**Background**

We make handling components and sell them through automation dealers. Machine builders need a short motor-driven linear slide that carries a gripper in pick-and-place units, upright or level. They fit their own motor and switches, so we supply the bare axis. It is a mid-priced product: cost matters, but not ahead of accuracy.

**Goals**

- Stroke 125 mm, thrust 120 N, payload 12 kg at the front tool face.
- The same 120 N down or across at that face, at any position.
- Speed at least 0.5 m/s.
- Repeatability 0.02 mm from one side; lost motion on reversal at most 0.2 mm.
- About 1,000 a year.

**Constraints**

- Slides stand side by side at 45 mm pitch. Height at most 80 mm. Length retracted at most 300 mm, with our half of the motor coupling.
- Mass at most 1.8 kg without motor.
- Existing motor kits fit behind, in line: 0.31 N m continuous, up to 3,600 rpm. Their adapter takes a 28 mm spigot and four M3 screws on 33 x 14 mm. Their coupling half is a 16 mm three-jaw hub, rated 2 N m.
- Tools on top: four M5 on 25 x 50 mm, 6 mm dowels on 25 x 30 mm. Tools in front: four M5 on 25 x 20 mm, two 6 mm dowels 30 mm apart.
- Machine plates have M4 screws in two rows 26 mm apart at 75 mm pitch, and two 4 mm dowels 120 mm apart.
- Round 4 mm magnetic switches, adjustable along the stroke, from either side.
- Dry indoor use, IP40, no relubrication by the customer.

We have turning, milling, grinding, sheet-metal and assembly departments. Regular suppliers provide castings, forgings, mouldings, extrusions, rubber parts, coatings and catalogue motion components.

---

**What the motor kit allows**

The drive comes first, because the motor is given: 0.31 N m and 3,600 rpm, in line. A belt driven directly would need a pulley of 310 / 120 = 2.6 mm radius, which cannot be built, and a reducer costs length and play. So it is a screw. With a 5 mm lead the motor reaches only 0.3 m/s. With 20 mm, the thrust alone takes 120 x 20 / 2π = 382 N mm, more than the motor has. A 10 mm lead gives 0.6 m/s and needs 191 N mm.

A plain sliding screw of that lead is about two-thirds efficient. Upright, with some 7 N of table added, it would use 127 x 10 / 2π / 0.67 = 302 N mm and leave only 8 for friction. A rolled ball screw at 0.9 needs 225 N mm. I take 10 x 10 mm with two starts. It runs backward under load, so an upright axis needs a motor with a brake.

**A load 200 mm in front of its guide**

The hard case is 120 N at the front plate, fully out. I could fix a rail to the body and let two blocks travel with the table. The lever from plate to guide is then about 190 mm at every position. If the rail travels under the table and the blocks stay near the front of the body, the lever is 74.5 mm retracted and 199.5 mm fully out. The worst case is much the same, but most of the stroke is easier and the steel rail stiffens the table. I choose the travelling rail.

The moment is 120 x 0.1995 = 24 N m. With the blocks 53 mm apart, the front one takes 24,000 / 53 + 60 = about 510 N and the rear one about 390 N the other way. I take a size 15 miniature ball guide, subject to its rating. Its 230 mm rail settles the spacing: at 2 mm of overtravel only 1 mm of rail is left behind the rear block.

The table is an L milled in one piece from 6061-T6, 250 x 39 mm, with a 9 mm front plate and an R6 inside corner where the side walls meet it. A bolted-on plate would need its screws and dowels in the 9 mm of metal above the guide channel, just where the bending passes. Side walls, 3 mm thick (one only 1.7 mm over its lowest 3 mm) and reaching 12 mm below the channel's roof, give the section its stiffness. The rail is tapped, so six M4 screws come down from the top, under moulded acetal caps. The tool threads in the top are blind, so no dirt reaches the guide through them; tool screws may enter 7 mm there.

**Stacking bore, guide and table**

The nut could reach the table through a slot in the body, but the slot would open the screw to dirt and weaken the tube. Instead the nut pushes a hollow rod, 20 mm outside and 16 mm inside, out through a wiper in the front cover. The screw lies inside the rod when retracted. The rod is 304 tube, reamed, threaded M17 x 1 at both ends and ground. A stalled motor at about three times rated torque makes some 0.5 kN, or 500 / 85 mm² = 6 MPa at the rod's thinnest section.

The body is a 6063-T6 extrusion, 40 x 48 mm and 220 mm long. A thousand a year uses over 220 m of profile, enough to carry a die, and the die gives the switch and clamp grooves on both sides. Milling these from bar would cost time on every piece. The bore is extruded at 32.6 mm, bored and then sized to 33.6 mm, because an acetal wear ring on the nut carrier runs in it. That ring has 0.08 mm of play in all, less than the 0.1 mm I allow for the ball nut, so that side loads pass the nut by. But the bore's H8 can add 0.039 mm, so the ring must be made larger before release.

The blocks are screwed from below, where the bore is. They therefore go on a separate carrier, a 3 mm plate with a rib, which is then screwed down from above. The rib lies against one flank of a milled groove and the blocks lie against a shoulder, so the rail runs parallel to the bore.

**Letting the rod find its own line**

Guide and rod both want to lead the table. A rigid joint would bind as soon as the table sags. So the front plate has a 2.6 mm web, held between the rod's plug and the head of a stainless ring screwed into that plug. The ring has 0.5 mm of room all round, so the plate can move that far up or down. Sideways a key allows 0.05 mm before the rod must roll a little. End play is 0.02 mm.

The key takes the nut's torque, 310 N mm / 7.3 mm = 42 N, and three times that in a stall. Its 0.1 mm of play adds 0.1 / 7.3 x 10 / 2π = 0.02 mm of lost motion. An M4 screw locks the ring. It must be snug while the ring is being set; otherwise it takes up the thread's play, clamps the web and the float is gone.

**The two ends**

A sealed double-row angular contact bearing, 8 x 22 x 11 mm, takes thrust both ways. It sits mostly inside the spigot of the milled rear cap, which saves length. A threaded retainer holds its outer ring and a locknut its inner ring. The screw's free tip turns in an acetal bush that slides in the rod.

At the front, the wall beside the bore is 3.2 mm and the upper corners hold the guide's first screws, so the cover has its own M35 x 1.5 thread. It holds a bought acetal bush and a steel-cased wiper. Apart from the tubular rod, the round metal pieces that I make are turned from bar, and the wear ring and tip bush from acetal rod. Die-cut rubber buffers stop the table 2 mm beyond each end of the stroke. They are for homing and stalls, not for a crash at full speed.

The rod displaces 314 mm² x 125 mm = 39 cm³ per stroke, so the rear cap has an air way to a sintered vent. There are no hoses and no cables of our own. Switch leads leave through notches in the rear cap.

**Putting it together**

Nut carrier, wear ring and magnet go on the ball nut, then tip bush, rod and plug. The rear cap with its bearing follows, then locknut and coupling hub. This unit slides in from the rear, and the front cover screws in over the rod. The guide goes on top, then the table, and then the coupling ring. Grease enters through two side ways, which set screws then plug. Medium thread locker lets a spanner undo the fine threads, and the caps are pierced to pull them.

**Check against the brief**

- Stroke 125 mm: met, 129 mm between the buffers less 2 at each end.
- Thrust 120 N: 225 N mm upright against 310. The rest is worth 48 N at the table; that friction stays below this is to be tested.
- Payload 12 kg and 120 N across: the forces are as above, and across there is also 120 x 0.0355 = 4.3 N m of roll; the guide's rating is to be confirmed with its supplier. Each 10 mm that a payload's centre lies ahead of the face adds 1.2 N m. Level and fully out, I expect the plate to sink about 0.3 mm, mostly in the table. Whether level work allows this is to be asked of the buyer; if not, the table must be made deeper, for which 10 mm of height is left.
- Speed: met, 0.6 m/s against 0.5.
- Repeatability and lost motion: to be tested; I expect 0.015 and 0.15 mm. If the rod rolls about its key, that could add more and miss the 0.2 mm: fully out, the play at the key's 3.6 mm high flanks lets it tilt by 0.1 / 3.6 each way, or 0.2 / 3.6 x 10 / 2π = 0.09 mm in place of the 0.02 mm above, which makes about 0.22 mm in all. The coupling's faces stay dry, for their friction to hold it, but that takes a coefficient of about 0.22, which isn't sure. So a second key, above the axis, must balance the first; it isn't in the model yet.
- Width 40, height 70, length 264 mm with hub and spider: met, against 45 mm pitch, 80 and 300.
- Mass: adding up the pieces gives 0.71 + 0.74 + 0.14 = 1.59 kg against 1.8. Met, to be weighed.
- Motor kit, tool and machine hole patterns: met. Behind, a 28 mm spigot, M3 on 33 x 14 mm and a 16 mm hub; on top, M5 on 25 x 50 and dowels on 25 x 30; in front, M5 on 25 x 20 and dowels 30 apart; below, M4 on 26 x 75 and dowels 120 apart.
- Switches: they fit both sides, but sit about 10 mm from the magnet. Switching is to be tested.
- IP40: to be tested for the bore. The hole to the locknut's set screw leads only into the space behind the sealed bearing. Missed for the guide: its channel is open at the table's rear end, by a 1 mm slit along both sides and, with the table out, from below, and it relies on its own wipers. Before release the channel must be closed, which costs length, friction and a new place for the vent, which stands up into it, unless the buyer confirms that the wipers are enough in dry rooms. The model still has the open channel.
- Greased for life: to be tested.
- Cost: not costed.

Besides the brake, one hazard stays with the machine builder: the gap behind the front plate closes to 11 mm, at the buffer to 9 mm, and can pinch a finger, so it must be guarded.

design.py (build123d, millimetres) builds the pieces and their assembly, and ends with product, the parts list, where each made piece names the folder of its shop programs. Its other words: bodies: what moves as one, the first standing still; joins: how the copies of a body hold; joints: a tree, each at 0 in the pose drawn; stops: copies that meet at the end of a range; couples: gears, screws, belts and cables; order: each copy with the way it comes from, and how far; show: about six seconds of the product at work; stands: false if it is held, hung or bolted down; mounted: what a wall, door or bench holds; carries: the load of its use; yearly: how many are made in a year; spec: the ratings, loads, sizes and flows of such a product; tools: tool points with their payload; unit: two parts of one bought reducer or screw. Part 1 of 2:

FILE: design.py
"""Ball-screw mini slide, 40 mm wide, 125 mm stroke: the bare axis, with half a jaw coupling for the customer's motor kit."""

import math

from build123d import *


# The rod's axis runs along y, from the table's front face rearward. Heights (_Z) count from this axis.
AXIS_HEIGHT = 22
STROKE, RESERVE = 125, 2  # the working stroke, and the overtravel at each end before a buffer is met
LEAD = 10
EDGE, BREAK, DEBURR, THREAD_START = 0.5, 0.3, 0.2, 0.6  # chamfers: outside edges and lead-ins, small edges, narrow faces, the ends of fine threads

# ISO metric threads: diameter, pitch
M2, M3, M4, M5, M35 = (2, 0.4), (3, 0.5), (4, 0.7), (5, 0.8), (35, 1.5)
FINE = 1  # pitch of the fine threads M8, M10, M17, M18 and M24
RELIEF_W, RELIEF_DEPTH = 2, 0.75  # their undercuts
M3_CLEAR, M3_HEAD_ROOM = 3.4, 6.5  # ISO 273 and DIN 974
M3_TAP_DEPTH, M3_DRILL_DEPTH = 7, 8.5
REAM_STOCK, REAM_RUN_OUT = 0.2, 0.5
DRILL_POINT = 140
PILOT_PLAY, SLIP = 0.03, 0.1  # on the diameter: of what centres a piece, and of what only slips on

# Table
TABLE_L, TABLE_W = 250, 39
TABLE_TOP_Z, TABLE_UNDER_Z, PLATE_BOTTOM_Z = 48, 27, -20
PLATE_T, PLATE_FILLET = 9, 6
BAND_W, BAND_DEPTH = 15, 0.4
TOOL_ROWS = 25  # across, on the top and on the front
TOOL_GROUP_Y, TOOL_GROUP_PITCH = 45, 150
TOP_THREAD_PITCH, FRONT_THREAD_PITCH, FRONT_SINK = 50, 20, 0.3
TOP_TAP_DEPTH, TOP_DRILL_DEPTH = 7, 8.2  # blind, so that no tool screw and no dirt reaches the guide; screws enter 7 at most
LOCATING_D, LOCATING_PITCH = 6, 30  # H7, for ISO 8734 dowel pins
LOCATING_DEPTH = 6
CAP_D, FIRST_CAP_Y = 11, 27
CAP_H, CAP_WALL, CAP_PLAY = 3.3, 0.8, 0.2
CAP_BARBS, CAP_BARB, CAP_BARB_ANGLE, CAP_LEAD_IN = 3, 0.4, 24, 0.6
CAP_SLIT_W, CAP_SLIT_R, CAP_SLIT_DRAFT = 1.5, 0.4, 3  # slits part the skirt into tongues, every other one with a barb
CAP_GROOVE_D, CAP_GROOVE_H = 11.9, 1.2  # undercut for the barbs
RAIL_SCREW_CLEAR, RAIL_SCREW_Z = 4.5, TABLE_TOP_Z - BAND_DEPTH - CAP_H
CHANNEL_W, CHANNEL_Z, CHANNEL_R = 33, 39, 6.5  # room for the guide blocks
REBATE_X, REBATE_Z = 17.8, 30  # room for the guide carrier's shoulder
RAIL_PLAY = 0.3  # on the side away from the rail's shoulder
LIGHTENING_W, LIGHTENING_Z, LIGHTENING_WEB = 7, 45.5, 4.5  # pockets between the tool holes; web: from a hole's centre

# Housing
HOUSING_Y, HOUSING_L, HOUSING_W, HOUSING_H = 20, 220, 40, 48
HOUSING_TOP_Z = HOUSING_H - AXIS_HEIGHT
HOUSING_R = 0.6
BORE_D = 33.6  # H8, bored and then sized from end to end: the wear ring's track, the rear cap's seat and the core of the cover's thread
EXTRUDED_BORE, FOOT_STOCK = BORE_D - 1, 0.3  # the profile before it is bored and its feet are faced
SWITCH_Z, SWITCH_D, SWITCH_INSET, SWITCH_MOUTH = 21.5, 4.1, 1.7, 3.2  # C-slot for 4 mm round magnetic switches
CLAMP_Z, CLAMP_H, CLAMP_DEPTH, CLAMP_MOUTH, CLAMP_LIP, CLAMP_R = -14, 5.8, 3.6, 4.2, 0.6, 1.4  # groove for the mounting clamps
LIP_R = 0.3
DECK_W, DECK_Z, TROUGH_W = 31, 23.8, 16  # as extruded; the guide carrier's seat is milled into them
POCKET_W, POCKET_PITCH, POCKET_Y, POCKET_L, POCKET_Z = 7.5, 22.5, 181, 96, 17  # lighten the deck behind the guide
ARCH_W, WALL_D = 19, 39  # the relief between the two feet, and the trough, reach to an even wall round the bore
FOOT_ROWS, FOOT_THREAD_PITCH, FOOT_TAP_DEPTH, FOOT_DRILL_DEPTH = 26, 75, 6.5, 7.6  # six M4 to bolt it down
FOOT_PIN_D, FOOT_PIN_PITCH = 4, 120  # H7, for two ISO 8734 dowel pins that locate it and take the thrust
SIDE_SCREW_Y, SIDE_SCREW_PITCH, SIDE_SCREW_Z, SIDE_SCREW_L = 56, 31.5, 15, 5
SIDE_TAP_DEPTH, SIDE_DRILL_DEPTH = 6.2, 7.4
GREASE_WAY_D, GREASE_WAY_L = 2, 18  # the side screws plug these ways into the bore, ahead of and behind the extended nut carrier
COVER_TAP_DEPTH = 16.5
CAP_SCREW_PITCH = (24, 34)
DOWEL_D, DOWEL_L, DOWEL_PRESS, DOWEL_AT = 3, 8, 0.01, (16, 13)

# Size 15 miniature ball guide with a tapped rail
RAIL_W, RAIL_H, RAIL_L, RAIL_PITCH, RAIL_HOLES, RAIL_END = 15, 9.5, 230, 40, 6, 7
GUIDE_H, BLOCK_W, BLOCK_H, BLOCK_STEEL_L, RETURN_CAP_L, WIPER_L = 16, 32, 12, 27, 6, 1.5
BLOCK_SCREW_PITCH, BLOCK_THREAD_DEPTH = (25, 20), 4
BLOCK_Z, BLOCK_PITCH = 26.5, 53
END_SCREW_PITCH, END_SCREW_Z, END_SCREW_L, END_SCREW_HEAD = 12, 3.4, 10, 3.8  # hold return caps and wipers
TRACK_DEPTH, TRACK_R = 2.5, 1.2  # ball tracks, from the rail's crown
BLOCK_L = BLOCK_STEEL_L + 2 * (RETURN_CAP_L + WIPER_L)
RAIL_SEAT_Z = BLOCK_Z + GUIDE_H

# Guide carrier
CARRIER_Y, CARRIER_W, CARRIER_L, CARRIER_T, CARRIER_PLAY = 74.5, 31.2, 107, 3, 0.2
CARRIER_SEAT_Z = BLOCK_Z - CARRIER_T
CARRIER_SCREW_AT, CARRIER_TAP_DEPTH, CARRIER_DRILL_DEPTH = 24, 6, 7  # from a block's middle: ahead of, between and behind the blocks
SHOULDER_W, SHOULDER_H, SHOULDER_FOOT = 1.3, 3, 1.8  # the blocks' reference edge, at +x; its foot reaches under their face
SHOULDER_X = BLOCK_W / 2 + SHOULDER_W
RIB_W, RIB_H, RIB_PLAY = 17, 3.5, 0.08  # the rib lies against its groove's flank at +x; the play is on the other side
SEAT_R, HEAD_POCKET_D, HEAD_POCKET_DEPTH = 3, 5.9, 3.4  # a block screw's head has as much room as its shank
SEAT_END_Y = CARRIER_Y + CARRIER_L / 2 + SEAT_R
SEAT_STEPS = [  # left flank, right flank and floor: room for the shoulder's foot, the seat, the groove for the rib
    (-CARRIER_W / 2 - CARRIER_PLAY, SHOULDER_X + CARRIER_PLAY, BLOCK_Z - SHOULDER_FOOT - CARRIER_PLAY),
    (-CARRIER_W / 2 - CARRIER_PLAY, CARRIER_W / 2 + CARRIER_PLAY, CARRIER_SEAT_Z),
    (-RIB_W / 2 - RIB_PLAY, RIB_W / 2, CARRIER_SEAT_Z - RIB_H - CARRIER_PLAY)]

# Rear cap
REAR_Y, REAR_T, REAR_R = HOUSING_Y + HOUSING_L, 10, 1
REAR_H = HOUSING_H - 0.5  # it ends just above the feet
NOTCH_DEPTH, NOTCHES = 4, [(SWITCH_Z, 5, 2.4), (CLAMP_Z, 6.2, 1.8)]  # height, width and corner radius
SPIGOT_D, SPIGOT_L = BORE_D - 0.05, 18
PILOT_D, PILOT_H, ADAPTER_PITCH = 28, 2, (33, 14)  # for the adapter of the maker's motor kits: h7 spigot and four M3
NUT_ROOM_D, CAP_SCREW_SINK, ACCESS_D = 19, 3.4, 3.5
AIR_FLAT_Z, AIR_D, AIR_Z = 15, 2.5, 16.5  # air way from the bore to the vent
VENT_TAP_DEPTH, VENT_DRILL_DEPTH = 5.5, 10
DOWEL_SLIP_D, DOWEL_SLIP_DEPTH = DOWEL_D + 0.03, 4.5

# Screw bearing 30/8, its retainer and locknut
BEARING_BORE, BEARING_D, BEARING_W, INNER_RING_D, OUTER_RING_BORE = 8, 22, 11, 12.5, 18.5
RETAINER_THREAD, RETAINER_L, RETAINER_THREAD_L, RETAINER_NOSE_D, RETAINER_BORE, RETAINER_WEB = 24, 7.5, 4.5, 21.6, 13, 4
RETAINER_PINS, RETAINER_TAP_DEPTH = 17, 7.5
LOCKNUT_D, LOCKNUT_L, LOCKNUT_NOSE, LOCKNUT_SCREW_AT, LOCKNUT_PINS, LOCKNUT_PIN_D = 16, 6.5, 0.8, 3.7, 12, 2
PIN_D, PIN_DEPTH = 2.5, 2  # holes for a pin spanner

# End buffers
BUFFER_D, BUFFER_T, BUFFER_SINK = 27, 3, 1.5
FRONT_BUFFER_BORE, REAR_BUFFER_BORE = 21.5, 13

# Front cover
COVER_D, COVER_PLAY, COVER_PINS = 37, 0.05, 32.5
COVER_FLANGE, COVER_THREAD_END, COVER_TAIL_D, COVER_L = 3.5, 14, 30, 27
COVER_RELIEF_W, COVER_RELIEF_DEPTH = 3, 1.1
SEAL_D = 28  # seat of a steel-cased wiper 20 x 28 x 5/7
SEAL_W, SEAL_H, SEAL_CASE_T, SEAL_PRESS, SEAL_LIP = 5, 7, 0.5, 0.1, 0.4  # the rod spreads its lip by SEAL_LIP a side
BUSH_D, BUSH_L, COVER_LAND_D = 23, 15, 21
BUSH_PRESS, BUSH_PLAY = 0.08, 0.09  # pressing closes the bore by the interference, and leaves this play on the rod (E10)

# Ball screw 10 x 10 and its nut
SCREW_D, SCREW_STARTS, BALL_D = 10, 2, 2.1
SCREW_TIP_Y, TIP_D, TIP_L = 28, 6, 8.5
COLLAR_D, COLLAR_L, JOURNAL_THREAD_L, DRIVE_D, DRIVE_L = 11.5, 4, 9, 6, 6
KEY_SOCKET, KEY_SOCKET_DEPTH = 3, 4  # a hex key holds the screw while the locknut is tightened
NUT_D, NUT_L, NUT_THREAD, NUT_NOSE_L = 23, 27, 18, 8
TIP_BUSH_L, TIP_BUSH_VENT_D, TIP_BUSH_VENTS = 6, 2, 11
TIP_BUSH_PLAY, TIP_PLAY = 0.08, 0.04  # in the rod, and on the tip
CLIP_GROOVE_D, CLIP_T, CLIP_D = 5, 0.7, 11

# Rod, plug and nut carrier
ROD_D, ROD_BORE, ROD_THREAD, ROD_THREAD_L = 20, 16, 17, 12  # the bore is reamed
ROD_PILOT_D, ROD_PILOT_L = 17.1, 3  # H7, at both ends; the joints are tightened to 5 N m
NOSE_L, NOSE_PILOT_L = 10.5, 2.5  # of the plug and of the nut carrier
PLUG_HEAD, PLUG_FLATS, PLUG_FLATS_L, PLUG_LEAD_IN, PLUG_TAP_DEPTH, PLUG_CORE_DEPTH = 5, 17, 3, 1, 7.5, 9
PLUG_D = ROD_D - SLIP
PISTON_L, PISTON_D, PISTON_BORE, BREATHER_AT = 19, 32.5, 12, 2.3
NUT_SOCKET_L, PISTON_THREAD_L, PISTON_CORE_L = 3, 9.5, 11.5  # the socket centres the ball nut; thread and core from its floor
NUT_SEAT_AT = PISTON_L - NUT_SOCKET_L
WEAR_RING_BORE, WEAR_RING_L, WEAR_RING_GAP = 30, 8, 2.5
WEAR_RING_PLAY, WEAR_SEAT_PLAY = 0.06, 0.02  # in the housing, and on its seat: together less than the ball nut's own
MAGNET_D, MAGNET_BORE, MAGNET_L = 32, 26, 5
MAGNET_AT = PISTON_L - MAGNET_L
RING_SEAT_AT = MAGNET_AT - WEAR_RING_L - SLIP

# Floating rod coupling: a web of the front plate lies between the ring's head and the rod's plug
RING_D, RING_SEAT_D, RING_PINS, RING_PIN_D, RING_HEAD_ROOM = 13, 14, 10, 1.5, 7.5
RING_HEAD_L, RING_NECK_L, RING_THREAD, RING_L, WEB_BORE = 6, 3, 10, 14.5, 10.2
RING_SINK, RING_CLEAR, ROD_SCREW_L = 4, 4.5, 20
END_PLAY = 0.02  # as locked: the ring is set with the rod screw snug, so that the play of its thread is already taken up
KEY_W, KEY_H, KEY_BORE, KEY_PLAY = 5, 2, 11.2, 0.1  # the plug's key takes the ball nut's torque
KEYWAY_DEPTH, KEYWAY_R, KEYWAY_END_Z = 4.2, 2.1, -4  # up the plate's back
STAR_D, STAR_ROOT_D, STAR_DEPTH = 3.95, 2.85, 1.6  # the rod screw's socket, ISO 10664 size 20

# Backlash-free jaw coupling 16 x 20, 2 N m, bores 3 to 8 (as R+W EKL 2): the slide's hub and the spider
HUB_D, HUB_BORE, HUB_L, JAWS, JAW_L, JAW_BORE = 16, DRIVE_D + 0.02, 6, 3, 6, 8.6
SPIDER_BORE, SPIDER_GAP = 6.2, 1
SLIT_W, HUB_SCREW_R, HUB_SCREW_SEAT, HUB_HEAD_ROOM, HUB_SCREW_CLEAR = 0.6, 5.5, 1.8, 4.1, 2.2

# Places along the axis, retracted
ROD_Y = PLATE_T + PLUG_HEAD
REAR_BUFFER_Y = REAR_Y - SPIGOT_L + BUFFER_SINK - BUFFER_T
NUT_Y = REAR_BUFFER_Y - RESERVE - NUT_L
PISTON_Y = NUT_Y - NUT_SEAT_AT
FRONT_BUFFER_Y = HOUSING_Y + COVER_L - BUFFER_SINK
RETAINER_Y = REAR_BUFFER_Y + BUFFER_T
BEARING_Y = RETAINER_Y + RETAINER_L
LOCKNUT_Y = BEARING_Y + BEARING_W
SHAFT_END_Y = LOCKNUT_Y + JOURNAL_THREAD_L + DRIVE_L
HUB_Y = SHAFT_END_Y - HUB_L
ROD_L = PISTON_Y - ROD_Y
CLIP_AT = TIP_L - TIP_BUSH_L - SLIP - CLIP_T
assert PISTON_Y - (FRONT_BUFFER_Y + BUFFER_T) == STROKE + RESERVE
assert FIRST_CAP_Y - RAIL_END + RAIL_L - STROKE - RESERVE > CARRIER_Y + (BLOCK_PITCH + BLOCK_L) / 2  # the rail stays in the rear block


def grid(pitch, centre=(0, 0)):
    """The four corners of a hole pattern."""
    return [(centre[0] + i * pitch[0] / 2, centre[1] + j * pitch[1] / 2) for i, j in ((-1, -1), (1, -1), (1, 1), (-1, 1))]


def pair(pitch, centre=0):
    return [centre - pitch / 2, centre + pitch / 2]


def core(thread):
    """Tap drill of a thread."""
    return round(thread[0] - thread[1], 2)


# Hole patterns
TOOL_GROUPS = [(0, TOOL_GROUP_Y), (0, TOOL_GROUP_Y + TOOL_GROUP_PITCH)]
TOP_THREADS = [p for g in TOOL_GROUPS for p in grid((TOOL_ROWS, TOP_THREAD_PITCH), g)]
TOP_LOCATING = [p for g in TOOL_GROUPS for p in grid((TOOL_ROWS, LOCATING_PITCH), g)]
FRONT_THREADS = grid((TOOL_ROWS, FRONT_THREAD_PITCH))
FRONT_LOCATING = [(x, 0) for x in pair(LOCATING_PITCH)]
CAP_YS = [FIRST_CAP_Y + k * RAIL_PITCH for k in range(RAIL_HOLES)]
LIGHTENING_XS = pair(CHANNEL_W - LIGHTENING_W)
LIGHTENING_SPANS = [  # middle and length: within each group of holes, between the groups, and behind the last
    *[(y, LOCATING_PITCH - 2 * LIGHTENING_WEB) for _, y in TOOL_GROUPS],
    (TOOL_GROUP_Y + TOOL_GROUP_PITCH / 2, TOOL_GROUP_PITCH - TOP_THREAD_PITCH - 2 * LIGHTENING_WEB),
    (TOOL_GROUP_Y + TOOL_GROUP_PITCH + (TOP_THREAD_PITCH + LOCATING_PITCH) / 2, LOCATING_PITCH - 2 * LIGHTENING_WEB)]
BLOCK_YS = pair(BLOCK_PITCH)  # these three from the carrier's middle
BLOCK_SCREWS = [p for y in BLOCK_YS for p in grid(BLOCK_SCREW_PITCH, (0, y))]
CARRIER_SCREWS = [(x, y) for y in (BLOCK_YS[0] - CARRIER_SCREW_AT, *pair(2 * CARRIER_SCREW_AT, BLOCK_YS[1])) for x in pair(BLOCK_SCREW_PITCH[0])]
FOOT_THREADS = [(x, k * FOOT_THREAD_PITCH) for k in (-1, 0, 1) for x in pair(FOOT_ROWS)]  # these two from the housing's middle
FOOT_PINS = [(FOOT_ROWS / 2, y) for y in pair(FOOT_PIN_PITCH)]
SIDE_SCREW_YS = pair(SIDE_SCREW_PITCH, SIDE_SCREW_Y)
CAP_SCREWS = grid(CAP_SCREW_PITCH)

UP = (Align.CENTER, Align.CENTER, Align.MIN)
DOWN = (Align.CENTER, Align.CENTER, Align.MAX)


def chamfered(corners):
    """(diameter, z) points of a line of (diameter, z) or (diameter, z, chamfer) corners."""
    points = []
    for k, (d, z, *size) in enumerate(corners):
        if not size:
            points.append((d, z))
            continue
        for next_d, next_z, *_ in (corners[k - 1], corners[(k + 1) % len(corners)]):
            share = size[0] / math.hypot((next_d - d) / 2, next_z - z)
            points.append((d + (next_d - d) * share, z + (next_z - z) * share))
    return points


def half_section(*corners):
    """The sketch that a round piece is revolved from, about z."""
    with BuildSketch(Plane.XZ) as sketch:
        with BuildLine():
            Polyline([(d / 2, z) for d, z in chamfered(corners)], close=True)
        make_face()
    return sketch.sketch


def blind_hole(d, depth, mouth_d=0, mouth_depth=0, point=DRILL_POINT, lead_in=0):
    """A drilled hole from z = 0 down, with its point; its mouth may be tapped or reamed to mouth_d."""
    mouth = [(mouth_d, -lead_in), (mouth_d, -mouth_depth), (d, -mouth_depth)] if mouth_d else [(d, 0)]
    if lead_in:
        mouth.insert(0, (mouth_d + 2 * lead_in, 0))
    with BuildPart() as hole:
        revolve(half_section((0, 0), *mouth, (d, -depth), (0, -depth - d / 2 / math.tan(math.radians(point / 2)))), Axis.Z)
    return hole.part


def tapped_m3():
    return blind_hole(core(M3), M3_DRILL_DEPTH, M3[0], M3_TAP_DEPTH)


def reamed_hole(d, depth, lead_in=0):
    return blind_hole(round(d, 1) - REAM_STOCK, depth + REAM_RUN_OUT, d, depth, lead_in=lead_in)


def pin_hole(d):
    """For a pin spanner."""
    return blind_hole(d, PIN_DEPTH, point=118)


def nose(shoulder, way):
    """Corners of a nose that goes into the rod, from its shoulder on: pilot, undercut, thread."""
    pilot, undercut = ROD_PILOT_D - PILOT_PLAY, ROD_THREAD - 2 * RELIEF_DEPTH
    a, b = shoulder + way * NOSE_PILOT_L, shoulder + way * (NOSE_PILOT_L + RELIEF_W)
    return [(pilot, shoulder), (pilot, a), (undercut, a), (undercut, b), (ROD_THREAD, b), (ROD_THREAD, shoulder + way * NOSE_L, RELIEF_DEPTH)]


def sector(d, angle):
    """A wedge about the x axis that reaches past the diameter d."""
    with BuildSketch() as wedge:
        Polygon((0, 0), *[(d, y) for y in pair(2 * d * math.tan(math.radians(angle / 2)))], align=None)
    return wedge.sketch


def facing_front(y):
    """A plane across the axis that looks toward -y; its x and y are the product's x and z."""
    return Plane.XZ.offset(-y)


def facing_rear(y):
    """A plane across the axis that looks toward +y; its x and y are the product's x and -z."""
    return Plane((0, y, 0), (1, 0, 0), (0, 1, 0))


def housing_profile():
    """The extruded section, about the bore."""
    side = HOUSING_W / 2
    with BuildSketch() as reliefs:
        Rectangle(TROUGH_W, HOUSING_H, align=(Align.CENTER, Align.MIN))
        Rectangle(ARCH_W, HOUSING_H, align=(Align.CENTER, Align.MAX))
        Circle(WALL_D / 2, mode=Mode.SUBTRACT)
        fillet(reliefs.vertices(), EDGE)
    with BuildSketch() as profile:
        with Locations((0, HOUSING_TOP_Z - (HOUSING_H + FOOT_STOCK) / 2)):
            RectangleRounded(HOUSING_W, HOUSING_H + FOOT_STOCK, HOUSING_R)
        for way in (-1, 1):
            with Locations((way * (side - SWITCH_INSET), SWITCH_Z)):
                Circle(SWITCH_D / 2, mode=Mode.SUBTRACT)
            with Locations((way * side, SWITCH_Z)):
                Rectangle(2 * SWITCH_INSET, SWITCH_MOUTH, mode=Mode.SUBTRACT)
            with Locations((way * (side - (CLAMP_DEPTH + CLAMP_LIP) / 2), CLAMP_Z)):
                RectangleRounded(CLAMP_DEPTH - CLAMP_LIP, CLAMP_H, CLAMP_R, mode=Mode.SUBTRACT)
            with Locations((way * side, CLAMP_Z)):
                Rectangle(CLAMP_DEPTH, CLAMP_MOUTH, mode=Mode.SUBTRACT)
        fillet([v for v in profile.vertices() if abs(v.X) > side - 0.01 and HOUSING_R + 1 - AXIS_HEIGHT < v.Y < DECK_Z], LIP_R)
        with Locations((0, HOUSING_TOP_Z)):
            RectangleRounded(DECK_W, 2 * (HOUSING_TOP_Z - DECK_Z), EDGE, mode=Mode.SUBTRACT)
        add(reliefs.sketch, mode=Mode.SUBTRACT)
        Circle(EXTRUDED_BORE / 2, mode=Mode.SUBTRACT)
    return profile.sketch


def make_housing():
    """Origin: on the axis, in the front face."""
    middle = CARRIER_Y - HOUSING_Y
    with BuildPart() as housing:
        extrude(facing_front(0) * housing_profile(), -HOUSING_L)
        # The feet, with their threads and dowel holes
        with Locations(Plane((0, HOUSING_L / 2, -AXIS_HEIGHT), (1, 0, 0), (0, 0, -1))):
            Box(2 * HOUSING_W, 2 * HOUSING_L, 2 * FOOT_STOCK, align=UP, mode=Mode.SUBTRACT)
            with Locations(FOOT_THREADS):
                add(blind_hole(core(M4), FOOT_DRILL_DEPTH, M4[0], FOOT_TAP_DEPTH), mode=Mode.SUBTRACT)
            with Locations(FOOT_PINS):
                add(reamed_hole(FOOT_PIN_D, LOCATING_DEPTH, BREAK), mode=Mode.SUBTRACT)
        # The bore, with the seat and thread of the front cover
        with Locations(facing_front(0)):
            Hole(BORE_D / 2)
            CounterSinkHole(COVER_D / 2, COVER_D / 2 + BREAK, COVER_FLANGE, 90)
            Hole(M35[0] / 2, COVER_TAP_DEPTH)
        # Lead-in, screws and dowel of the rear cap
        with Locations(facing_rear(HOUSING_L)):
            CounterSinkHole(BORE_D / 2, BORE_D / 2 + EDGE, SPIGOT_L, 90)
            with Locations(CAP_SCREWS):
                add(tapped_m3(), mode=Mode.SUBTRACT)
            with Locations((DOWEL_AT[0], -DOWEL_AT[1])):
                add(reamed_hole(DOWEL_D - DOWEL_PRESS, DOWEL_L / 2, BREAK), mode=Mode.SUBTRACT)
        # Seat of the guide carrier, open to the front, with room for the heads of the block screws
        for left, right, z in SEAT_STEPS:
            with BuildSketch(Plane.XY.offset(z)):
                with Locations(((left + right) / 2, 0)):
                    RectangleRounded(right - left, 2 * (SEAT_END_Y - HOUSING_Y), SEAT_R)
            extrude(amount=HOUSING_TOP_Z - z, mode=Mode.SUBTRACT)
        with Locations((0, middle, CARRIER_SEAT_Z)):
            with Locations(BLOCK_SCREWS):
                Hole(HEAD_POCKET_D / 2, HEAD_POCKET_DEPTH)
            with Locations(CARRIER_SCREWS):
                add(blind_hole(core(M3), CARRIER_DRILL_DEPTH, M3[0], CARRIER_TAP_DEPTH), mode=Mode.SUBTRACT)
        # Pockets behind it
        with BuildSketch(Plane.XY.offset(POCKET_Z)):
            with Locations([(x, POCKET_Y - HOUSING_Y) for x in pair(POCKET_PITCH)]):
                SlotOverall(POCKET_L, POCKET_W, rotation=90)
        extrude(amount=HOUSING_TOP_Z - POCKET_Z, mode=Mode.SUBTRACT)
        # Grease ways, tapped for the side screws
        with Locations([Plane((-HOUSING_W / 2, y - HOUSING_Y, SIDE_SCREW_Z), z_dir=(-1, 0, 0)) for y in SIDE_SCREW_YS]):
            add(blind_hole(core(M5), SIDE_DRILL_DEPTH, M5[0], SIDE_TAP_DEPTH), mode=Mode.SUBTRACT)
            Hole(GREASE_WAY_D / 2, GREASE_WAY_L)
    return housing.part


def make_table():
    """Origin: on the axis, in the front face."""
    band_z = TABLE_TOP_Z - BAND_DEPTH
    with BuildPart() as table:
        with BuildSketch(Plane.YZ) as side:
            with BuildLine():
                Polyline((0, PLATE_BOTTOM_Z), (PLATE_T, PLATE_BOTTOM_Z), (PLATE_T, TABLE_UNDER_Z), (TABLE_L, TABLE_UNDER_Z),
                         (TABLE_L, TABLE_TOP_Z), (0, TABLE_TOP_Z), close=True)
            make_face()
            fillet(side.vertices().sort_by_distance((PLATE_T, TABLE_UNDER_Z))[0], PLATE_FILLET)
            chamfer([v for v in side.vertices() if v.X < EDGE or v.Y > TABLE_TOP_Z - EDGE], EDGE)
        extrude(amount=TABLE_W / 2, both=True)
        # Chamfers along the top and down the front
        for x in pair(TABLE_W):
            with Locations(Location((x, TABLE_L / 2, TABLE_TOP_Z), (0, 45, 0)), Location((x, 0, 0), (90, 45, 0))):
                Box(EDGE * math.sqrt(2), TABLE_L, EDGE * math.sqrt(2), mode=Mode.SUBTRACT)
        # The band along the top and down the front
        with Locations((0, TABLE_L / 2, band_z)):
            Box(BAND_W, TABLE_L, BAND_DEPTH, align=UP, mode=Mode.SUBTRACT)
        with Locations((0, BAND_DEPTH / 2, PLATE_BOTTOM_Z)):
            Box(BAND_W, BAND_DEPTH, TABLE_TOP_Z - PLATE_BOTTOM_Z, align=UP, mode=Mode.SUBTRACT)
        # Channel for the guide blocks, rebate, seat of the rail with its shoulder at +x, lightening pockets
        for width, x, z in ((CHANNEL_W, 0, CHANNEL_Z), (REBATE_X, REBATE_X / 2, REBATE_Z), (RAIL_W + RAIL_PLAY, -RAIL_PLAY / 2, RAIL_SEAT_Z)):
            with BuildSketch(Plane.XY.offset(z)):
                with Locations((x, PLATE_T + TABLE_L)):
                    RectangleRounded(width, 2 * TABLE_L, CHANNEL_R)
            extrude(amount=PLATE_BOTTOM_Z - z, mode=Mode.SUBTRACT)
        with BuildSketch(facing_front(PLATE_T + CHANNEL_R)):
            with Locations((-RAIL_PLAY / 2, CHANNEL_Z)):
                Trapezoid(RAIL_W + RAIL_PLAY + 2 * BREAK, BREAK, 45, align=(Align.CENTER, Align.MIN))
        extrude(amount=-TABLE_L, mode=Mode.SUBTRACT)  # lead-in for the rail
        with BuildSketch(Plane.XY.offset(CHANNEL_Z)):
            for y, length in LIGHTENING_SPANS:
                with Locations([(x, y) for x in LIGHTENING_XS]):
                    SlotOverall(length, LIGHTENING_W, rotation=90)
        extrude(amount=LIGHTENING_Z - CHANNEL_Z, mode=Mode.SUBTRACT)
        # Rail screws under their caps
        with Locations([(0, y, band_z) for y in CAP_YS]):
            CounterBoreHole(RAIL_SCREW_CLEAR / 2, CAP_D / 2, CAP_H, band_z - CHANNEL_Z)
        with Locations([(0, y, RAIL_SCREW_Z) for y in CAP_YS]):
            Cylinder(CAP_GROOVE_D / 2, CAP_GROOVE_H, align=UP, mode=Mode.SUBTRACT)
        # Tool holes in the top
        with Locations((0, 0, TABLE_TOP_Z)):
            with Locations(TOP_THREADS):
                CounterBoreHole(core(M5) / 2, M5[0] / 2, TOP_TAP_DEPTH, TOP_DRILL_DEPTH)
            with Locations(TOP_LOCATING):
                add(reamed_hole(LOCATING_D, LOCATING_DEPTH), mode=Mode.SUBTRACT)
        # Tool holes and the coupling ring's seat in the front
        with Locations(facing_front(0)):
            with Locations(FRONT_THREADS):
                CounterSinkHole(M5[0] / 2, M5[0] / 2 + FRONT_SINK, PLATE_T, 90)
            with Locations(FRONT_LOCATING):
                Hole(LOCATING_D / 2, PLATE_T)
        with Locations(facing_front(BAND_DEPTH)):
            CounterBoreHole(WEB_BORE / 2, RING_SEAT_D / 2, RING_HEAD_L + END_PLAY, PLATE_T)
        # Keyway for the rod's plug, open below
        with BuildSketch(Plane.XY.offset(KEYWAY_END_Z)):
            with Locations((0, PLATE_T)):
                RectangleRounded(KEY_W + KEY_PLAY, 2 * KEYWAY_DEPTH, KEYWAY_R)
        extrude(amount=PLATE_BOTTOM_Z - KEYWAY_END_Z, mode=Mode.SUBTRACT)
    return table.part


def cap_slits():
    """Across the cap, from its rim to the underside of its top."""
    with BuildPart() as slit:
        with BuildSketch(Plane.XY.offset(-CAP_H)):
            Rectangle(CAP_SLIT_W, CAP_D + CAP_PLAY)
        extrude(amount=CAP_H - CAP_WALL, taper=CAP_SLIT_DRAFT)
        fillet(slit.edges().filter_by(Axis.Y).group_by(Axis.Z)[-1], CAP_SLIT_R)
    with BuildPart() as slits:
        with PolarLocations(0, CAP_BARBS, angular_range=180):
            add(slit.part)
    return slits.part


def make_cap():
    """Origin: middle of its top. It stands on the floor of its seat, with its barbs under the groove's edge; it is pierced to pull it."""
    d = CAP_D - CAP_PLAY
    inside, crest, root = d - 2 * CAP_WALL, d + 2 * CAP_BARB, CAP_GROOVE_H - CAP_PLAY - CAP_H
    with BuildPart() as barb:
        revolve(half_section((d, root), (crest, root), (crest, CAP_LEAD_IN - CAP_H), (d, -CAP_H)), Axis.Z, CAP_BARB_ANGLE)
    with BuildPart() as cap:
        revolve(half_section((0, 0), (d, 0), (d, -CAP_H), (inside, -CAP_H), (inside - 0.1, -CAP_WALL, BREAK), (0, -CAP_WALL)), Axis.Z)
        with PolarLocations(0, CAP_BARBS, 180 - CAP_BARB_ANGLE / 2):
            add(barb.part)
        add(cap_slits(), mode=Mode.SUBTRACT)
    return cap.part


def make_guide_carrier():
    """Origin: middle of the face that lies on the housing. The blocks lie against its shoulder, and its rib against
    the flank of the housing's groove, from end to end: so the rail runs parallel to the rod."""
    side, rib, foot, top = CARRIER_W / 2, RIB_W / 2, CARRIER_T - SHOULDER_FOOT, CARRIER_T + SHOULDER_H
    with BuildPart() as carrier:
        with BuildSketch(Plane.XZ) as section:
            with BuildLine():
                Polyline((-side, CARRIER_T), (-side, 0), (-rib, 0), (-rib, -RIB_H), (rib, -RIB_H), (rib, 0), (side, 0), (side, foot),
                         (SHOULDER_X, foot), (SHOULDER_X, top), (BLOCK_W / 2, top), (BLOCK_W / 2, CARRIER_T), close=True)
            make_face()
            levels = section.vertices().group_by(Axis.Y)
            chamfer(levels[0] + [levels[-1].sort_by(Axis.X)[0]], BREAK)
        extrude(amount=CARRIER_L / 2, both=True)
        with Locations((0, 0, CARRIER_T)):
            with Locations(BLOCK_SCREWS + CARRIER_SCREWS):
                Hole(M3_CLEAR / 2, CARRIER_T)
    return carrier.part


def make_rear_cap():
    """Origin: on the axis, in the face that lies on the housing."""
    side = HOUSING_W / 2
    with BuildPart() as cap:
        with BuildSketch(facing_front(0)):
            with Locations((0, HOUSING_TOP_Z - REAR_H / 2)):
                RectangleRounded(HOUSING_W, REAR_H, REAR_R)
            for z, width, radius in NOTCHES:
                with Locations((-side, z), (side, z)):
                    RectangleRounded(2 * NOTCH_DEPTH, width, radius, mode=Mode.SUBTRACT)
        extrude(amount=-REAR_T)
        # Spigot in the housing, with a flat for the air, and the motor adapter's pilot
        with BuildSketch(facing_front(0)):
            Circle(SPIGOT_D / 2)
            split(bisect_by=Plane.XZ.offset(-AIR_FLAT_Z))
        extrude(amount=SPIGOT_L)
        with BuildSketch(facing_rear(REAR_T)):
            Circle(PILOT_D / 2)
        extrude(amount=PILOT_H)
        chamfer(cap.edges().group_by(Axis.Y)[0] + cap.edges().group_by(Axis.Y)[-1], EDGE)
        # Buffer recess and retainer thread, with one cone as the lead-in of both; bearing seat; room for the locknut
        with Locations(facing_front(-SPIGOT_L)):
            CounterSinkHole(BUFFER_D / 2, BUFFER_D / 2 + BREAK, BUFFER_SINK, 90)
            Hole(RETAINER_THREAD / 2, RETAINER_TAP_DEPTH)
            Hole((RETAINER_THREAD - FINE) / 2, SPIGOT_L + BEARING_Y - REAR_Y)
            Hole(NUT_ROOM_D / 2)
        with Locations(facing_front(BEARING_Y - REAR_Y)):
            CounterSinkHole(BEARING_D / 2, BEARING_D / 2 + BREAK, BEARING_W, 90)
        with Locations(facing_rear(REAR_T)):
            with Locations(CAP_SCREWS):
                CounterBoreHole(M3_CLEAR / 2, M3_HEAD_ROOM / 2, CAP_SCREW_SINK, REAR_T)
            with Locations(grid(ADAPTER_PITCH)):
                add(tapped_m3(), mode=Mode.SUBTRACT)
        with Locations(facing_front(0)):
            with Locations(DOWEL_AT):
                add(reamed_hole(DOWEL_SLIP_D, DOWEL_SLIP_DEPTH, BREAK), mode=Mode.SUBTRACT)
            with Locations((0, AIR_Z)):
                add(blind_hole(AIR_D, REAR_T / 2), mode=Mode.SUBTRACT)
        # Vent port on top; from below, the key reaches the locknut's set screw
        with Locations((0, REAR_T / 2, HOUSING_TOP_Z)):
            add(blind_hole(core(M5), VENT_DRILL_DEPTH, M5[0], VENT_TAP_DEPTH, 118), mode=Mode.SUBTRACT)
        with Locations((0, LOCKNUT_Y + LOCKNUT_SCREW_AT - REAR_Y, 0)):
            Cylinder(ACCESS_D / 2, AXIS_HEIGHT, align=DOWN, mode=Mode.SUBTRACT)
    return cap.part


# Round pieces lie about z, which points to the rear; z = 0 is their front face or shoulder.

def make_front_cover():
    undercut, bush_at = M35[0] - 2 * COVER_RELIEF_DEPTH, COVER_L - BUFFER_SINK - BUSH_L
    with BuildPart() as cover:
        revolve(half_section(
            (COVER_D - COVER_PLAY, 0, BREAK), (COVER_D - COVER_PLAY, COVER_FLANGE, BREAK), (undercut, COVER_FLANGE), (undercut, COVER_FLANGE + COVER_RELIEF_W),
            (M35[0], COVER_FLANGE + COVER_RELIEF_W), (M35[0], COVER_THREAD_END, COVER_RELIEF_DEPTH), (COVER_TAIL_D, COVER_THREAD_END), (COVER_TAIL_D, COVER_L, BREAK),
            (BUFFER_D, COVER_L, BREAK), (BUFFER_D, COVER_L - BUFFER_SINK), (BUSH_D, COVER_L - BUFFER_SINK, EDGE), (BUSH_D, bush_at),
            (COVER_LAND_D, bush_at), (COVER_LAND_D, SEAL_W), (SEAL_D, SEAL_W), (SEAL_D, 0, BREAK)), Axis.Z)
        with Locations(Plane.XY.rotated((180, 0, 0))):
            with PolarLocations(COVER_PINS / 2, 2):
                add(pin_hole(PIN_D), mode=Mode.SUBTRACT)
    return cover.part


def make_front_buffer():
    with BuildPart() as buffer:
        Cylinder(BUFFER_D / 2, BUFFER_T, align=UP)
        Hole(FRONT_BUFFER_BORE / 2)
    return buffer.part


def make_rear_buffer():
    """It lies on the bearing retainer and takes the whole end face of the ball nut."""
    with BuildPart() as buffer:
        Cylinder(BUFFER_D / 2, BUFFER_T, align=UP)
        Hole(REAR_BUFFER_BORE / 2)
    return buffer.part


def make_rod():
    end = [(ROD_BORE, ROD_THREAD_L), (ROD_THREAD, ROD_THREAD_L), (ROD_THREAD, ROD_PILOT_L), (ROD_PILOT_D, ROD_PILOT_L), (ROD_PILOT_D, 0, BREAK), (ROD_D, 0, DEBURR)]
    with BuildPart() as rod:
        revolve(half_section(*end, *[(d, ROD_L - z, *size) for d, z, *size in end[::-1]]), Axis.Z)
    return rod.part


def make_rod_plug():
    """z = 0 is the face that pushes the front plate."""
    with BuildPart() as plug:
        revolve(half_section(
            (PLUG_D, 0, PLUG_LEAD_IN), (PLUG_D, PLUG_HEAD), *nose(PLUG_HEAD, 1), (M4[0], PLUG_HEAD + NOSE_L), (M4[0], PLUG_CORE_DEPTH),
            (RING_THREAD - FINE, PLUG_CORE_DEPTH), (RING_THREAD - FINE, PLUG_TAP_DEPTH), (RING_THREAD, PLUG_TAP_DEPTH), (RING_THREAD, 0, BREAK)), Axis.Z)
        # The key, under the axis
        with BuildSketch():
            Circle(PLUG_D / 2 - PLUG_LEAD_IN)
            Circle(KEY_BORE / 2, mode=Mode.SUBTRACT)
            Rectangle(KEY_W, PLUG_D, align=(Align.CENTER, Align.MIN), mode=Mode.INTERSECT)
        extrude(amount=-KEY_H)
        # Spanner flats, which stop short of the rod's end
        with Locations([(x, 0, 0) for x in pair(PLUG_FLATS + ROD_D)]):
            Box(ROD_D, ROD_D, PLUG_FLATS_L, align=UP, mode=Mode.SUBTRACT)
    return plug.part


def make_coupling_ring():
    """It is screwed into the rod's plug and draws the table back; the gap round its head lets the rod find its own centre."""
    neck, thread_at = RING_THREAD - 2 * RELIEF_DEPTH, RING_HEAD_L + RING_NECK_L
    with BuildPart() as ring:
        revolve(half_section(
            (RING_D, 0, DEBURR), (RING_D, RING_HEAD_L, DEBURR), (neck, RING_HEAD_L), (neck, thread_at), (RING_THREAD, thread_at), (RING_THREAD, RING_L, RELIEF_DEPTH),
            (RING_CLEAR, RING_L), (RING_CLEAR, RING_SINK), (RING_HEAD_ROOM, RING_SINK), (RING_HEAD_ROOM, 0)), Axis.Z)
        with Locations(Plane.XY.rotated((180, 0, 0))):
            with PolarLocations(RING_PINS / 2, 2, 90):
                add(pin_hole(RING_PIN_D), mode=Mode.SUBTRACT)
    return ring.part


def make_nut_carrier():
    ring_seat, magnet_seat, socket = WEAR_RING_BORE - WEAR_SEAT_PLAY, MAGNET_BORE - SLIP, NUT_D + PILOT_PLAY
    thread_end, core_end = NUT_SEAT_AT - PISTON_THREAD_L, NUT_SEAT_AT - PISTON_CORE_L
    with BuildPart() as carrier:
        revolve(half_section(
            *nose(0, -1)[::-1], (PISTON_D, 0, EDGE), (PISTON_D, RING_SEAT_AT), (ring_seat, RING_SEAT_AT), (ring_seat, MAGNET_AT, EDGE),
            (magnet_seat, MAGNET_AT), (magnet_seat, PISTON_L, BREAK), (socket, PISTON_L, BREAK), (socket, NUT_SEAT_AT), (NUT_THREAD, NUT_SEAT_AT, BREAK),
            (NUT_THREAD, thread_end), (NUT_THREAD - FINE, thread_end), (NUT_THREAD - FINE, core_end), (PISTON_BORE, core_end), (PISTON_BORE, -NOSE_L)), Axis.Z)
        # The hollow rod breathes through this hole, which also takes a hook spanner
        with Locations(Plane((PISTON_D / 2, 0, BREATHER_AT), z_dir=(1, 0, 0))):
            Hole(PIN_D / 2, PISTON_D / 2)
    return carrier.part


def make_wear_ring():
    """The gap lets the air pass from one side of the nut carrier to the other."""
    d, length = BORE_D - WEAR_RING_PLAY, WEAR_RING_L
    with BuildPart() as ring:
        revolve(half_section((d, 0, EDGE), (d, length, EDGE), (WEAR_RING_BORE, length), (WEAR_RING_BORE, 0, EDGE)), Axis.Z)
        Box(WEAR_RING_GAP, d, length, align=(Align.CENTER, Align.MAX, Align.MIN), mode=Mode.SUBTRACT)
    return ring.part


def make_tip_bush():
    d = ROD_BORE - TIP_BUSH_PLAY
    with BuildPart() as bush:
        revolve(half_section((d, 0, EDGE), (d, TIP_BUSH_L, EDGE), (TIP_D + TIP_PLAY, TIP_BUSH_L, BREAK), (TIP_D + TIP_PLAY, 0)), Axis.Z)
        with PolarLocations(TIP_BUSH_VENTS / 2, 2):
            Hole(TIP_BUSH_VENT_D / 2)
    return bush.part


def make_bearing_retainer():
    with BuildPart() as retainer:
        revolve(half_section(
            (RETAINER_THREAD, 0, THREAD_START), (RETAINER_THREAD, RETAINER_THREAD_L, RELIEF_DEPTH), (RETAINER_NOSE_D, RETAINER_THREAD_L), (RETAINER_NOSE_D, RETAINER_L, BREAK),
            (NUT_ROOM_D, RETAINER_L), (NUT_ROOM_D, RETAINER_WEB), (RETAINER_BORE, RETAINER_WEB), (RETAINER_BORE, 0, EDGE)), Axis.Z)
        with Locations(Plane.XY.rotated((180, 0, 0))):
            with PolarLocations(RETAINER_PINS / 2, 2):
                add(pin_hole(PIN_D), mode=Mode.SUBTRACT)
    return retainer.part


def make_locknut():
    with BuildPart() as nut:
        revolve(half_section(
            (COLLAR_D, 0), (COLLAR_D, LOCKNUT_NOSE), (LOCKNUT_D, LOCKNUT_NOSE, BREAK), (LOCKNUT_D, LOCKNUT_L, BREAK),
            (BEARING_BORE, LOCKNUT_L, BREAK), (BEARING_BORE, 0, BREAK)), Axis.Z)
        with Locations((0, 0, LOCKNUT_L)):
            with PolarLocations(LOCKNUT_PINS / 2, 2):
                add(pin_hole(LOCKNUT_PIN_D), mode=Mode.SUBTRACT)
        with Locations(Plane((0, LOCKNUT_D / 2, LOCKNUT_SCREW_AT), z_dir=(0, 1, 0))):
            Hole(M3[0] / 2, LOCKNUT_D / 2)
    return nut.part


# Bought parts

def make_coupling_hub():
    with BuildPart() as hub:
        revolve(half_section((HUB_D, 0, BREAK), (HUB_D, HUB_L), (HUB_BORE, HUB_L), (HUB_BORE, 0, BREAK)), Axis.Z)
        with BuildSketch(Plane.XY.offset(HUB_L)):
            with PolarLocations(0, JAWS, 180):
                add(sector(HUB_D, 90 / JAWS))
            Circle(HUB_D / 2, mode=Mode.INTERSECT)
            Circle(JAW_BORE / 2, mode=Mode.SUBTRACT)
        extrude(amount=JAW_L)
        # The slit, and the screw that draws it shut
        with Locations(Plane((HUB_SCREW_R, -HUB_D / 2, HUB_L / 2), z_dir=(0, -1, 0))):
            CounterBoreHole(HUB_SCREW_CLEAR / 2, HUB_HEAD_ROOM / 2, HUB_D / 2 - HUB_SCREW_SEAT, HUB_D / 2)
            Hole(M2[0] / 2)
        Box(HUB_D, SLIT_W, HUB_L, align=(Align.MIN, Align.CENTER, Align.MIN), mode=Mode.SUBTRACT)
    return hub.part


def make_coupling_spider():
    """Every other gap takes a jaw of the motor's hub."""
    with BuildPart() as spider:
        with BuildSketch():
            with PolarLocations(0, 2 * JAWS, 90 / JAWS):
                add(sector(HUB_D, 90 / JAWS))
            Circle(HUB_D / 2 - SLIP, mode=Mode.INTERSECT)
            Circle(JAW_BORE / 2 - SLIP)
            Circle(SPIDER_BORE / 2, mode=Mode.SUBTRACT)
        extrude(amount=JAW_L)
    return spider.part


def make_guide_rail():
    """Origin: on its seat, at the first hole."""
    with BuildPart() as rail:
        with BuildSketch(facing_front(-RAIL_END)) as section:
            Rectangle(RAIL_W, RAIL_H, align=(Align.CENTER, Align.MAX))
            chamfer(section.vertices(), EDGE)
            with Locations([(x, TRACK_DEPTH - RAIL_H) for x in pair(RAIL_W)]):
                Circle(TRACK_R, mode=Mode.SUBTRACT)
        extrude(amount=-RAIL_L)
        with Locations([(0, k * RAIL_PITCH) for k in range(RAIL_HOLES)]):
            Hole(M4[0] / 2)
    return rail.part


def block_section(shrink, gap):
    """Across a guide block, which stands on its mounting face and takes the rail from above."""
    crown = GUIDE_H - RAIL_H
    with BuildSketch(Plane.XZ) as section:
        with Locations((0, shrink)):
            Rectangle(BLOCK_W - 2 * shrink, BLOCK_H - shrink, align=(Align.CENTER, Align.MIN))
        chamfer(section.vertices(), EDGE)
        with Locations((0, crown - gap)):
            Rectangle(RAIL_W + 2 * gap, BLOCK_H, align=(Align.CENTER, Align.MIN), mode=Mode.SUBTRACT)
        with Locations([(x, crown + TRACK_DEPTH) for x in pair(RAIL_W)]):
            Circle(TRACK_R - 0.03)  # the rows of balls
    return section.sketch


def make_guide_block():
    with BuildPart() as block:
        extrude(block_section(0, 0.4), BLOCK_STEEL_L / 2, both=True)
        with Locations(grid(BLOCK_SCREW_PITCH)):
            Hole(M3[0] / 2, BLOCK_THREAD_DEPTH)
        with Locations([Plane((x, y, END_SCREW_Z), z_dir=(0, y, 0)) for x, y in grid((END_SCREW_PITCH, BLOCK_STEEL_L))]):
            Hole(M2[0] / 2, BLOCK_THREAD_DEPTH)
    return block.part


def make_return_cap():
    with BuildPart() as cap:
        extrude(block_section(0.3, 0.4), RETURN_CAP_L / 2, both=True)
        with Locations(facing_front(0)):
            with Locations([(x, END_SCREW_Z) for x in pair(END_SCREW_PITCH)]):
                Hole(M2[0] / 2 + SLIP)
    return cap.part


def make_wiper():
    with BuildPart() as wiper:
        extrude(block_section(0.5, 0.1), WIPER_L / 2, both=True)
        with Locations(facing_front(-WIPER_L / 2)):
            with Locations([(x, END_SCREW_Z) for x in pair(END_SCREW_PITCH)]):
                CounterSinkHole(M2[0] / 2 + SLIP, END_SCREW_HEAD / 2, WIPER_L, 90)
    return wiper.part

def make_end_screw():
    with BuildPart() as screw:
        revolve(half_section((0, 0), (END_SCREW_HEAD, 0), (M2[0], (M2[0] - END_SCREW_HEAD) / 2), (M2[0], -END_SCREW_L), (0, -END_SCREW_L)), Axis.Z)
        extrude(hex_socket(0, 1.3), -0.8, mode=Mode.SUBTRACT)
    return screw.part


def make_ball_screw():
    """Origin: its front tip."""
    collar = BEARING_Y - COLLAR_L - SCREW_TIP_Y
    shoulder, end = BEARING_Y - SCREW_TIP_Y, SHAFT_END_Y - SCREW_TIP_Y
    with BuildPart() as screw:
        with Locations((0, 0, TIP_L)):
            Cylinder(SCREW_D / 2, collar - TIP_L, align=UP)
        with BuildLine() as turn:
            Helix(LEAD, LEAD, SCREW_D / 2 + 0.05)
        with BuildSketch(Plane.XZ, mode=Mode.PRIVATE) as ball:
            with Locations((SCREW_D / 2 + 0.05, 0)):
                Circle(BALL_D / 2)
        track = sweep(ball.sketch, turn.line, is_frenet=True, mode=Mode.PRIVATE)
        with Locations([(0, 0, z) for z in range(-LEAD // 2, int(collar) + LEAD // 2, LEAD // SCREW_STARTS)]):
            add(track, mode=Mode.SUBTRACT)
        revolve(half_section(
            (0, 0), (TIP_D, 0, EDGE), (TIP_D, CLIP_AT - 0.05), (CLIP_GROOVE_D, CLIP_AT - 0.05), (CLIP_GROOVE_D, CLIP_AT + CLIP_T),
            (TIP_D, CLIP_AT + CLIP_T), (TIP_D, TIP_L), (0, TIP_L)), Axis.Z)
        revolve(half_section(
            (0, collar), (COLLAR_D, collar, BREAK), (COLLAR_D, shoulder), (BEARING_BORE, shoulder), (BEARING_BORE, end - DRIVE_L, EDGE),
            (DRIVE_D, end - DRIVE_L), (DRIVE_D, end, EDGE), (0, end)), Axis.Z)
        extrude(hex_socket(end, KEY_SOCKET), -KEY_SOCKET_DEPTH, mode=Mode.SUBTRACT)
    return screw.part


def make_ball_nut():
    with BuildPart() as nut:
        revolve(half_section(
            (NUT_THREAD, -NUT_NOSE_L, RELIEF_DEPTH), (NUT_THREAD, 0), (NUT_D, 0), (NUT_D, NUT_L, BREAK), (SCREW_D + SLIP, NUT_L), (SCREW_D + SLIP, -NUT_NOSE_L)), Axis.Z)
        with Locations([Plane((x, 0, NUT_L / 4), z_dir=(x, 0, 0)) for x in pair(NUT_D)]):
            Hole(PIN_D / 2, PIN_DEPTH)
    return nut.part


def make_bearing_inner_ring():
    with BuildPart() as ring:
        revolve(half_section((INNER_RING_D, 0), (INNER_RING_D, BEARING_W), (BEARING_BORE, BEARING_W, BREAK), (BEARING_BORE, 0, BREAK)), Axis.Z)
    return ring.part


def make_bearing_outer_ring():
    """With its two seals, which lie back from the faces."""
    lip = INNER_RING_D + SLIP
    with BuildPart() as ring:
        revolve(half_section(
            (BEARING_D, 0, BREAK), (BEARING_D, BEARING_W, BREAK), (OUTER_RING_BORE, BEARING_W), (OUTER_RING_BORE, BEARING_W - EDGE),
            (lip, BEARING_W - EDGE), (lip, EDGE), (OUTER_RING_BORE, EDGE), (OUTER_RING_BORE, 0)), Axis.Z)
    return ring.part


def make_rod_bush():
    """As sold, before it is pressed in."""
    d, bore = BUSH_D + BUSH_PRESS, ROD_D + BUSH_PLAY + BUSH_PRESS
    with BuildPart() as bush:
        revolve(half_section((d, 0, EDGE), (d, BUSH_L), (bore, BUSH_L), (bore, 0, BREAK)), Axis.Z)
    return bush.part


def make_rod_seal_case():
    d, inside, floor = SEAL_D + SEAL_PRESS, SEAL_D - 2 * SEAL_CASE_T, SEAL_W - SEAL_CASE_T
    with BuildPart() as case:
        revolve(half_section((d, 0), (d, SEAL_W, EDGE), (BUSH_D, SEAL_W), (BUSH_D, floor), (inside, floor), (inside, 0)), Axis.Z)
    return case.part


def make_rod_seal():
    """With its lip as free, smaller than the rod."""
    d, floor, lip, tip = SEAL_D - 2 * SEAL_CASE_T, SEAL_W - SEAL_CASE_T, ROD_D - 2 * SEAL_LIP, SEAL_W - SEAL_H
    with BuildPart() as seal:
        revolve(half_section(
            (d, 0), (d, floor), (ROD_D + 2, floor), (ROD_D + 2, 0.5), (lip, tip + 0.5), (lip, tip), (ROD_D + 2, tip), (ROD_D + 4, 0)), Axis.Z)
    return seal.part


def make_ring_magnet():
    with BuildPart() as magnet:
        Cylinder(MAGNET_D / 2, MAGNET_L, align=UP)
        Hole(MAGNET_BORE / 2)
        chamfer(magnet.edges().filter_by(GeomType.CIRCLE), BREAK)
    return magnet.part


def make_vent_filter():
    with BuildPart() as vent:
        with BuildSketch():
            RegularPolygon(4, 6, major_radius=False)
        extrude(amount=3)
        with Locations((0, 0, 3)):
            Cone(3.3, 2.5, 1, align=UP)
        Cylinder(M5[0] / 2, 4, align=DOWN)
        with Locations((0, 0, -4)):
            Hole(AIR_D / 2, 6)
    return vent.part


def make_e_clip():
    with BuildPart() as clip:
        with BuildSketch():
            Circle(CLIP_D / 2)
            Circle(CLIP_GROOVE_D / 2, mode=Mode.SUBTRACT)
            Rectangle(0.82 * CLIP_GROOVE_D, CLIP_D, align=(Align.CENTER, Align.MIN), mode=Mode.SUBTRACT)
        extrude(amount=CLIP_T)
    return clip.part


def make_dowel_pin():
    with BuildPart() as pin:
        Cylinder(DOWEL_D / 2, DOWEL_L, align=UP)
        chamfer(pin.edges().filter_by(GeomType.CIRCLE), BREAK)
    return pin.part


def hex_socket(top, key):
    with BuildSketch(Plane.XY.offset(top)) as socket:
        RegularPolygon(key / 2, 6, major_radius=False)
    return socket.sketch


def star_socket(top):
    with BuildSketch(Plane.XY.offset(top)) as socket:
        with BuildLine():
            Spline([Vector((STAR_ROOT_D if k % 2 else STAR_D) / 2, 0).rotate(Axis.Z, 30 * k) for k in range(12)], periodic=True)
        make_face()
    return socket.sketch


def make_cap_screw(thread, length, star=False):
    """ISO 4762, or ISO 14579 with a hexalobular socket"""
    d, (head, key) = thread[0], {M2: (3.8, 1.5), M3: (5.5, 2.5), M4: (7, 3)}[thread]
    with BuildPart() as screw:
        revolve(half_section((0, -length), (d, -length, 0.12 * d), (d, 0), (head, 0), (head, d, 0.08 * d), (0, d)), Axis.Z)
        if star:
            extrude(star_socket(d), -STAR_DEPTH, mode=Mode.SUBTRACT)
        else:
            extrude(hex_socket(d, key), -0.55 * d, mode=Mode.SUBTRACT)
    return screw.part


def make_rail_screw():
    """ISO 7380 M4 x 8"""
    with BuildPart() as screw:
        with BuildSketch(Plane.XZ):
            with BuildLine():
                Polyline((1.55, 2.2), (0, 2.2), (0, -8), (1.5, -8), (2, -7.5), (2, 0), (3.8, 0), (3.8, 0.3))
                ThreePointArc((3.8, 0.3), (3.45, 0.9), (1.55, 2.2))
            make_face()
        revolve(axis=Axis.Z)
        extrude(hex_socket(2.2, 2.5), -1.3, mode=Mode.SUBTRACT)
    return screw.part


def make_set_screw(thread, length):
    """ISO 4026"""
    d = thread[0]
    with BuildPart() as screw:
        revolve(half_section((0, -length), (d, -length, 0.12 * d), (d, 0, 0.06 * d), (0, 0)), Axis.Z)
        extrude(hex_socket(0, d / 2), -0.4 * d, mode=Mode.SUBTRACT)
    return screw.part


def at(y, x=0, z=0, turn=(0, 0, 0)):
    return Location((x, y, AXIS_HEIGHT + z), turn)


def on_axis(y, x=0, z=0):
    """The place of a round piece, with its z toward the rear."""
    return at(y, x, z, (-90, 0, 0))


if __name__ == "__main__":
    block, return_cap, wiper, cap = make_guide_block(), make_return_cap(), make_wiper(), make_cap()
    block_screw, carrier_screw, rear_screw = make_cap_screw(M3, 6), make_cap_screw(M3, 8), make_cap_screw(M3, 12)
    rail_screw, side_screw, end_screw = make_rail_screw(), make_set_screw(M5, SIDE_SCREW_L), make_end_screw()
    block_ys = [CARRIER_Y + y for y in BLOCK_YS]
    block_ends = [(y, way) for y in block_ys for way in (-1, 1)]
    assembly = Compound(children=[
        at(HOUSING_Y) * make_housing(),  # Housing-1
        at(REAR_Y) * make_rear_cap(),  # Rear cap-1
        on_axis(REAR_Y - DOWEL_L / 2, *DOWEL_AT) * make_dowel_pin(),  # Dowel pin-1
        *[on_axis(REAR_Y + REAR_T - CAP_SCREW_SINK, x, z) * rear_screw for x, z in CAP_SCREWS],  # Rear cap screw
        at(REAR_Y + REAR_T / 2, z=HOUSING_TOP_Z) * make_vent_filter(),  # Vent filter-1
        on_axis(BEARING_Y) * make_bearing_outer_ring(),  # Bearing outer ring-1
        on_axis(RETAINER_Y) * make_bearing_retainer(),  # Bearing retainer-1
        on_axis(REAR_BUFFER_Y) * make_rear_buffer(),  # Rear buffer-1
        on_axis(FRONT_BUFFER_Y) * make_front_buffer(),  # Front buffer-1
        on_axis(HOUSING_Y) * make_front_cover(),  # Front cover-1
        on_axis(FRONT_BUFFER_Y - BUSH_L) * make_rod_bush(),  # Rod bush-1
        on_axis(HOUSING_Y) * make_rod_seal_case(),  # Rod seal case-1
        on_axis(HOUSING_Y) * make_rod_seal(),  # Rod seal-1
        at(CARRIER_Y, z=CARRIER_SEAT_Z) * make_guide_carrier(),  # Guide carrier-1
        *[at(CARRIER_Y + y, x, BLOCK_Z) * carrier_screw for x, y in CARRIER_SCREWS],  # Carrier screw
        *[at(y, -HOUSING_W / 2, SIDE_SCREW_Z, (0, -90, 0)) * side_screw for y in SIDE_SCREW_YS],  # Side screw
        *[at(y, z=BLOCK_Z) * block for y in block_ys],  # Guide block
        *[at(y + way * (BLOCK_STEEL_L + RETURN_CAP_L) / 2, z=BLOCK_Z) * return_cap for y, way in block_ends],  # Return cap
        *[at(y + way * (BLOCK_L - WIPER_L) / 2, 0, BLOCK_Z, (0, 0, 90 + 90 * way)) * wiper for y, way in block_ends],  # Wiper
        *[at(y + way * BLOCK_L / 2, x, BLOCK_Z + END_SCREW_Z, (-90 * way, 0, 0)) * end_screw for y, way in block_ends for x in pair(END_SCREW_PITCH)],  # End screw
        *[at(CARRIER_Y + y, x, CARRIER_SEAT_Z, (180, 0, 0)) * block_screw for x, y in BLOCK_SCREWS],  # Block screw
        on_axis(SCREW_TIP_Y) * make_ball_screw(),  # Ball screw-1
        on_axis(BEARING_Y) * make_bearing_inner_ring(),  # Bearing inner ring-1
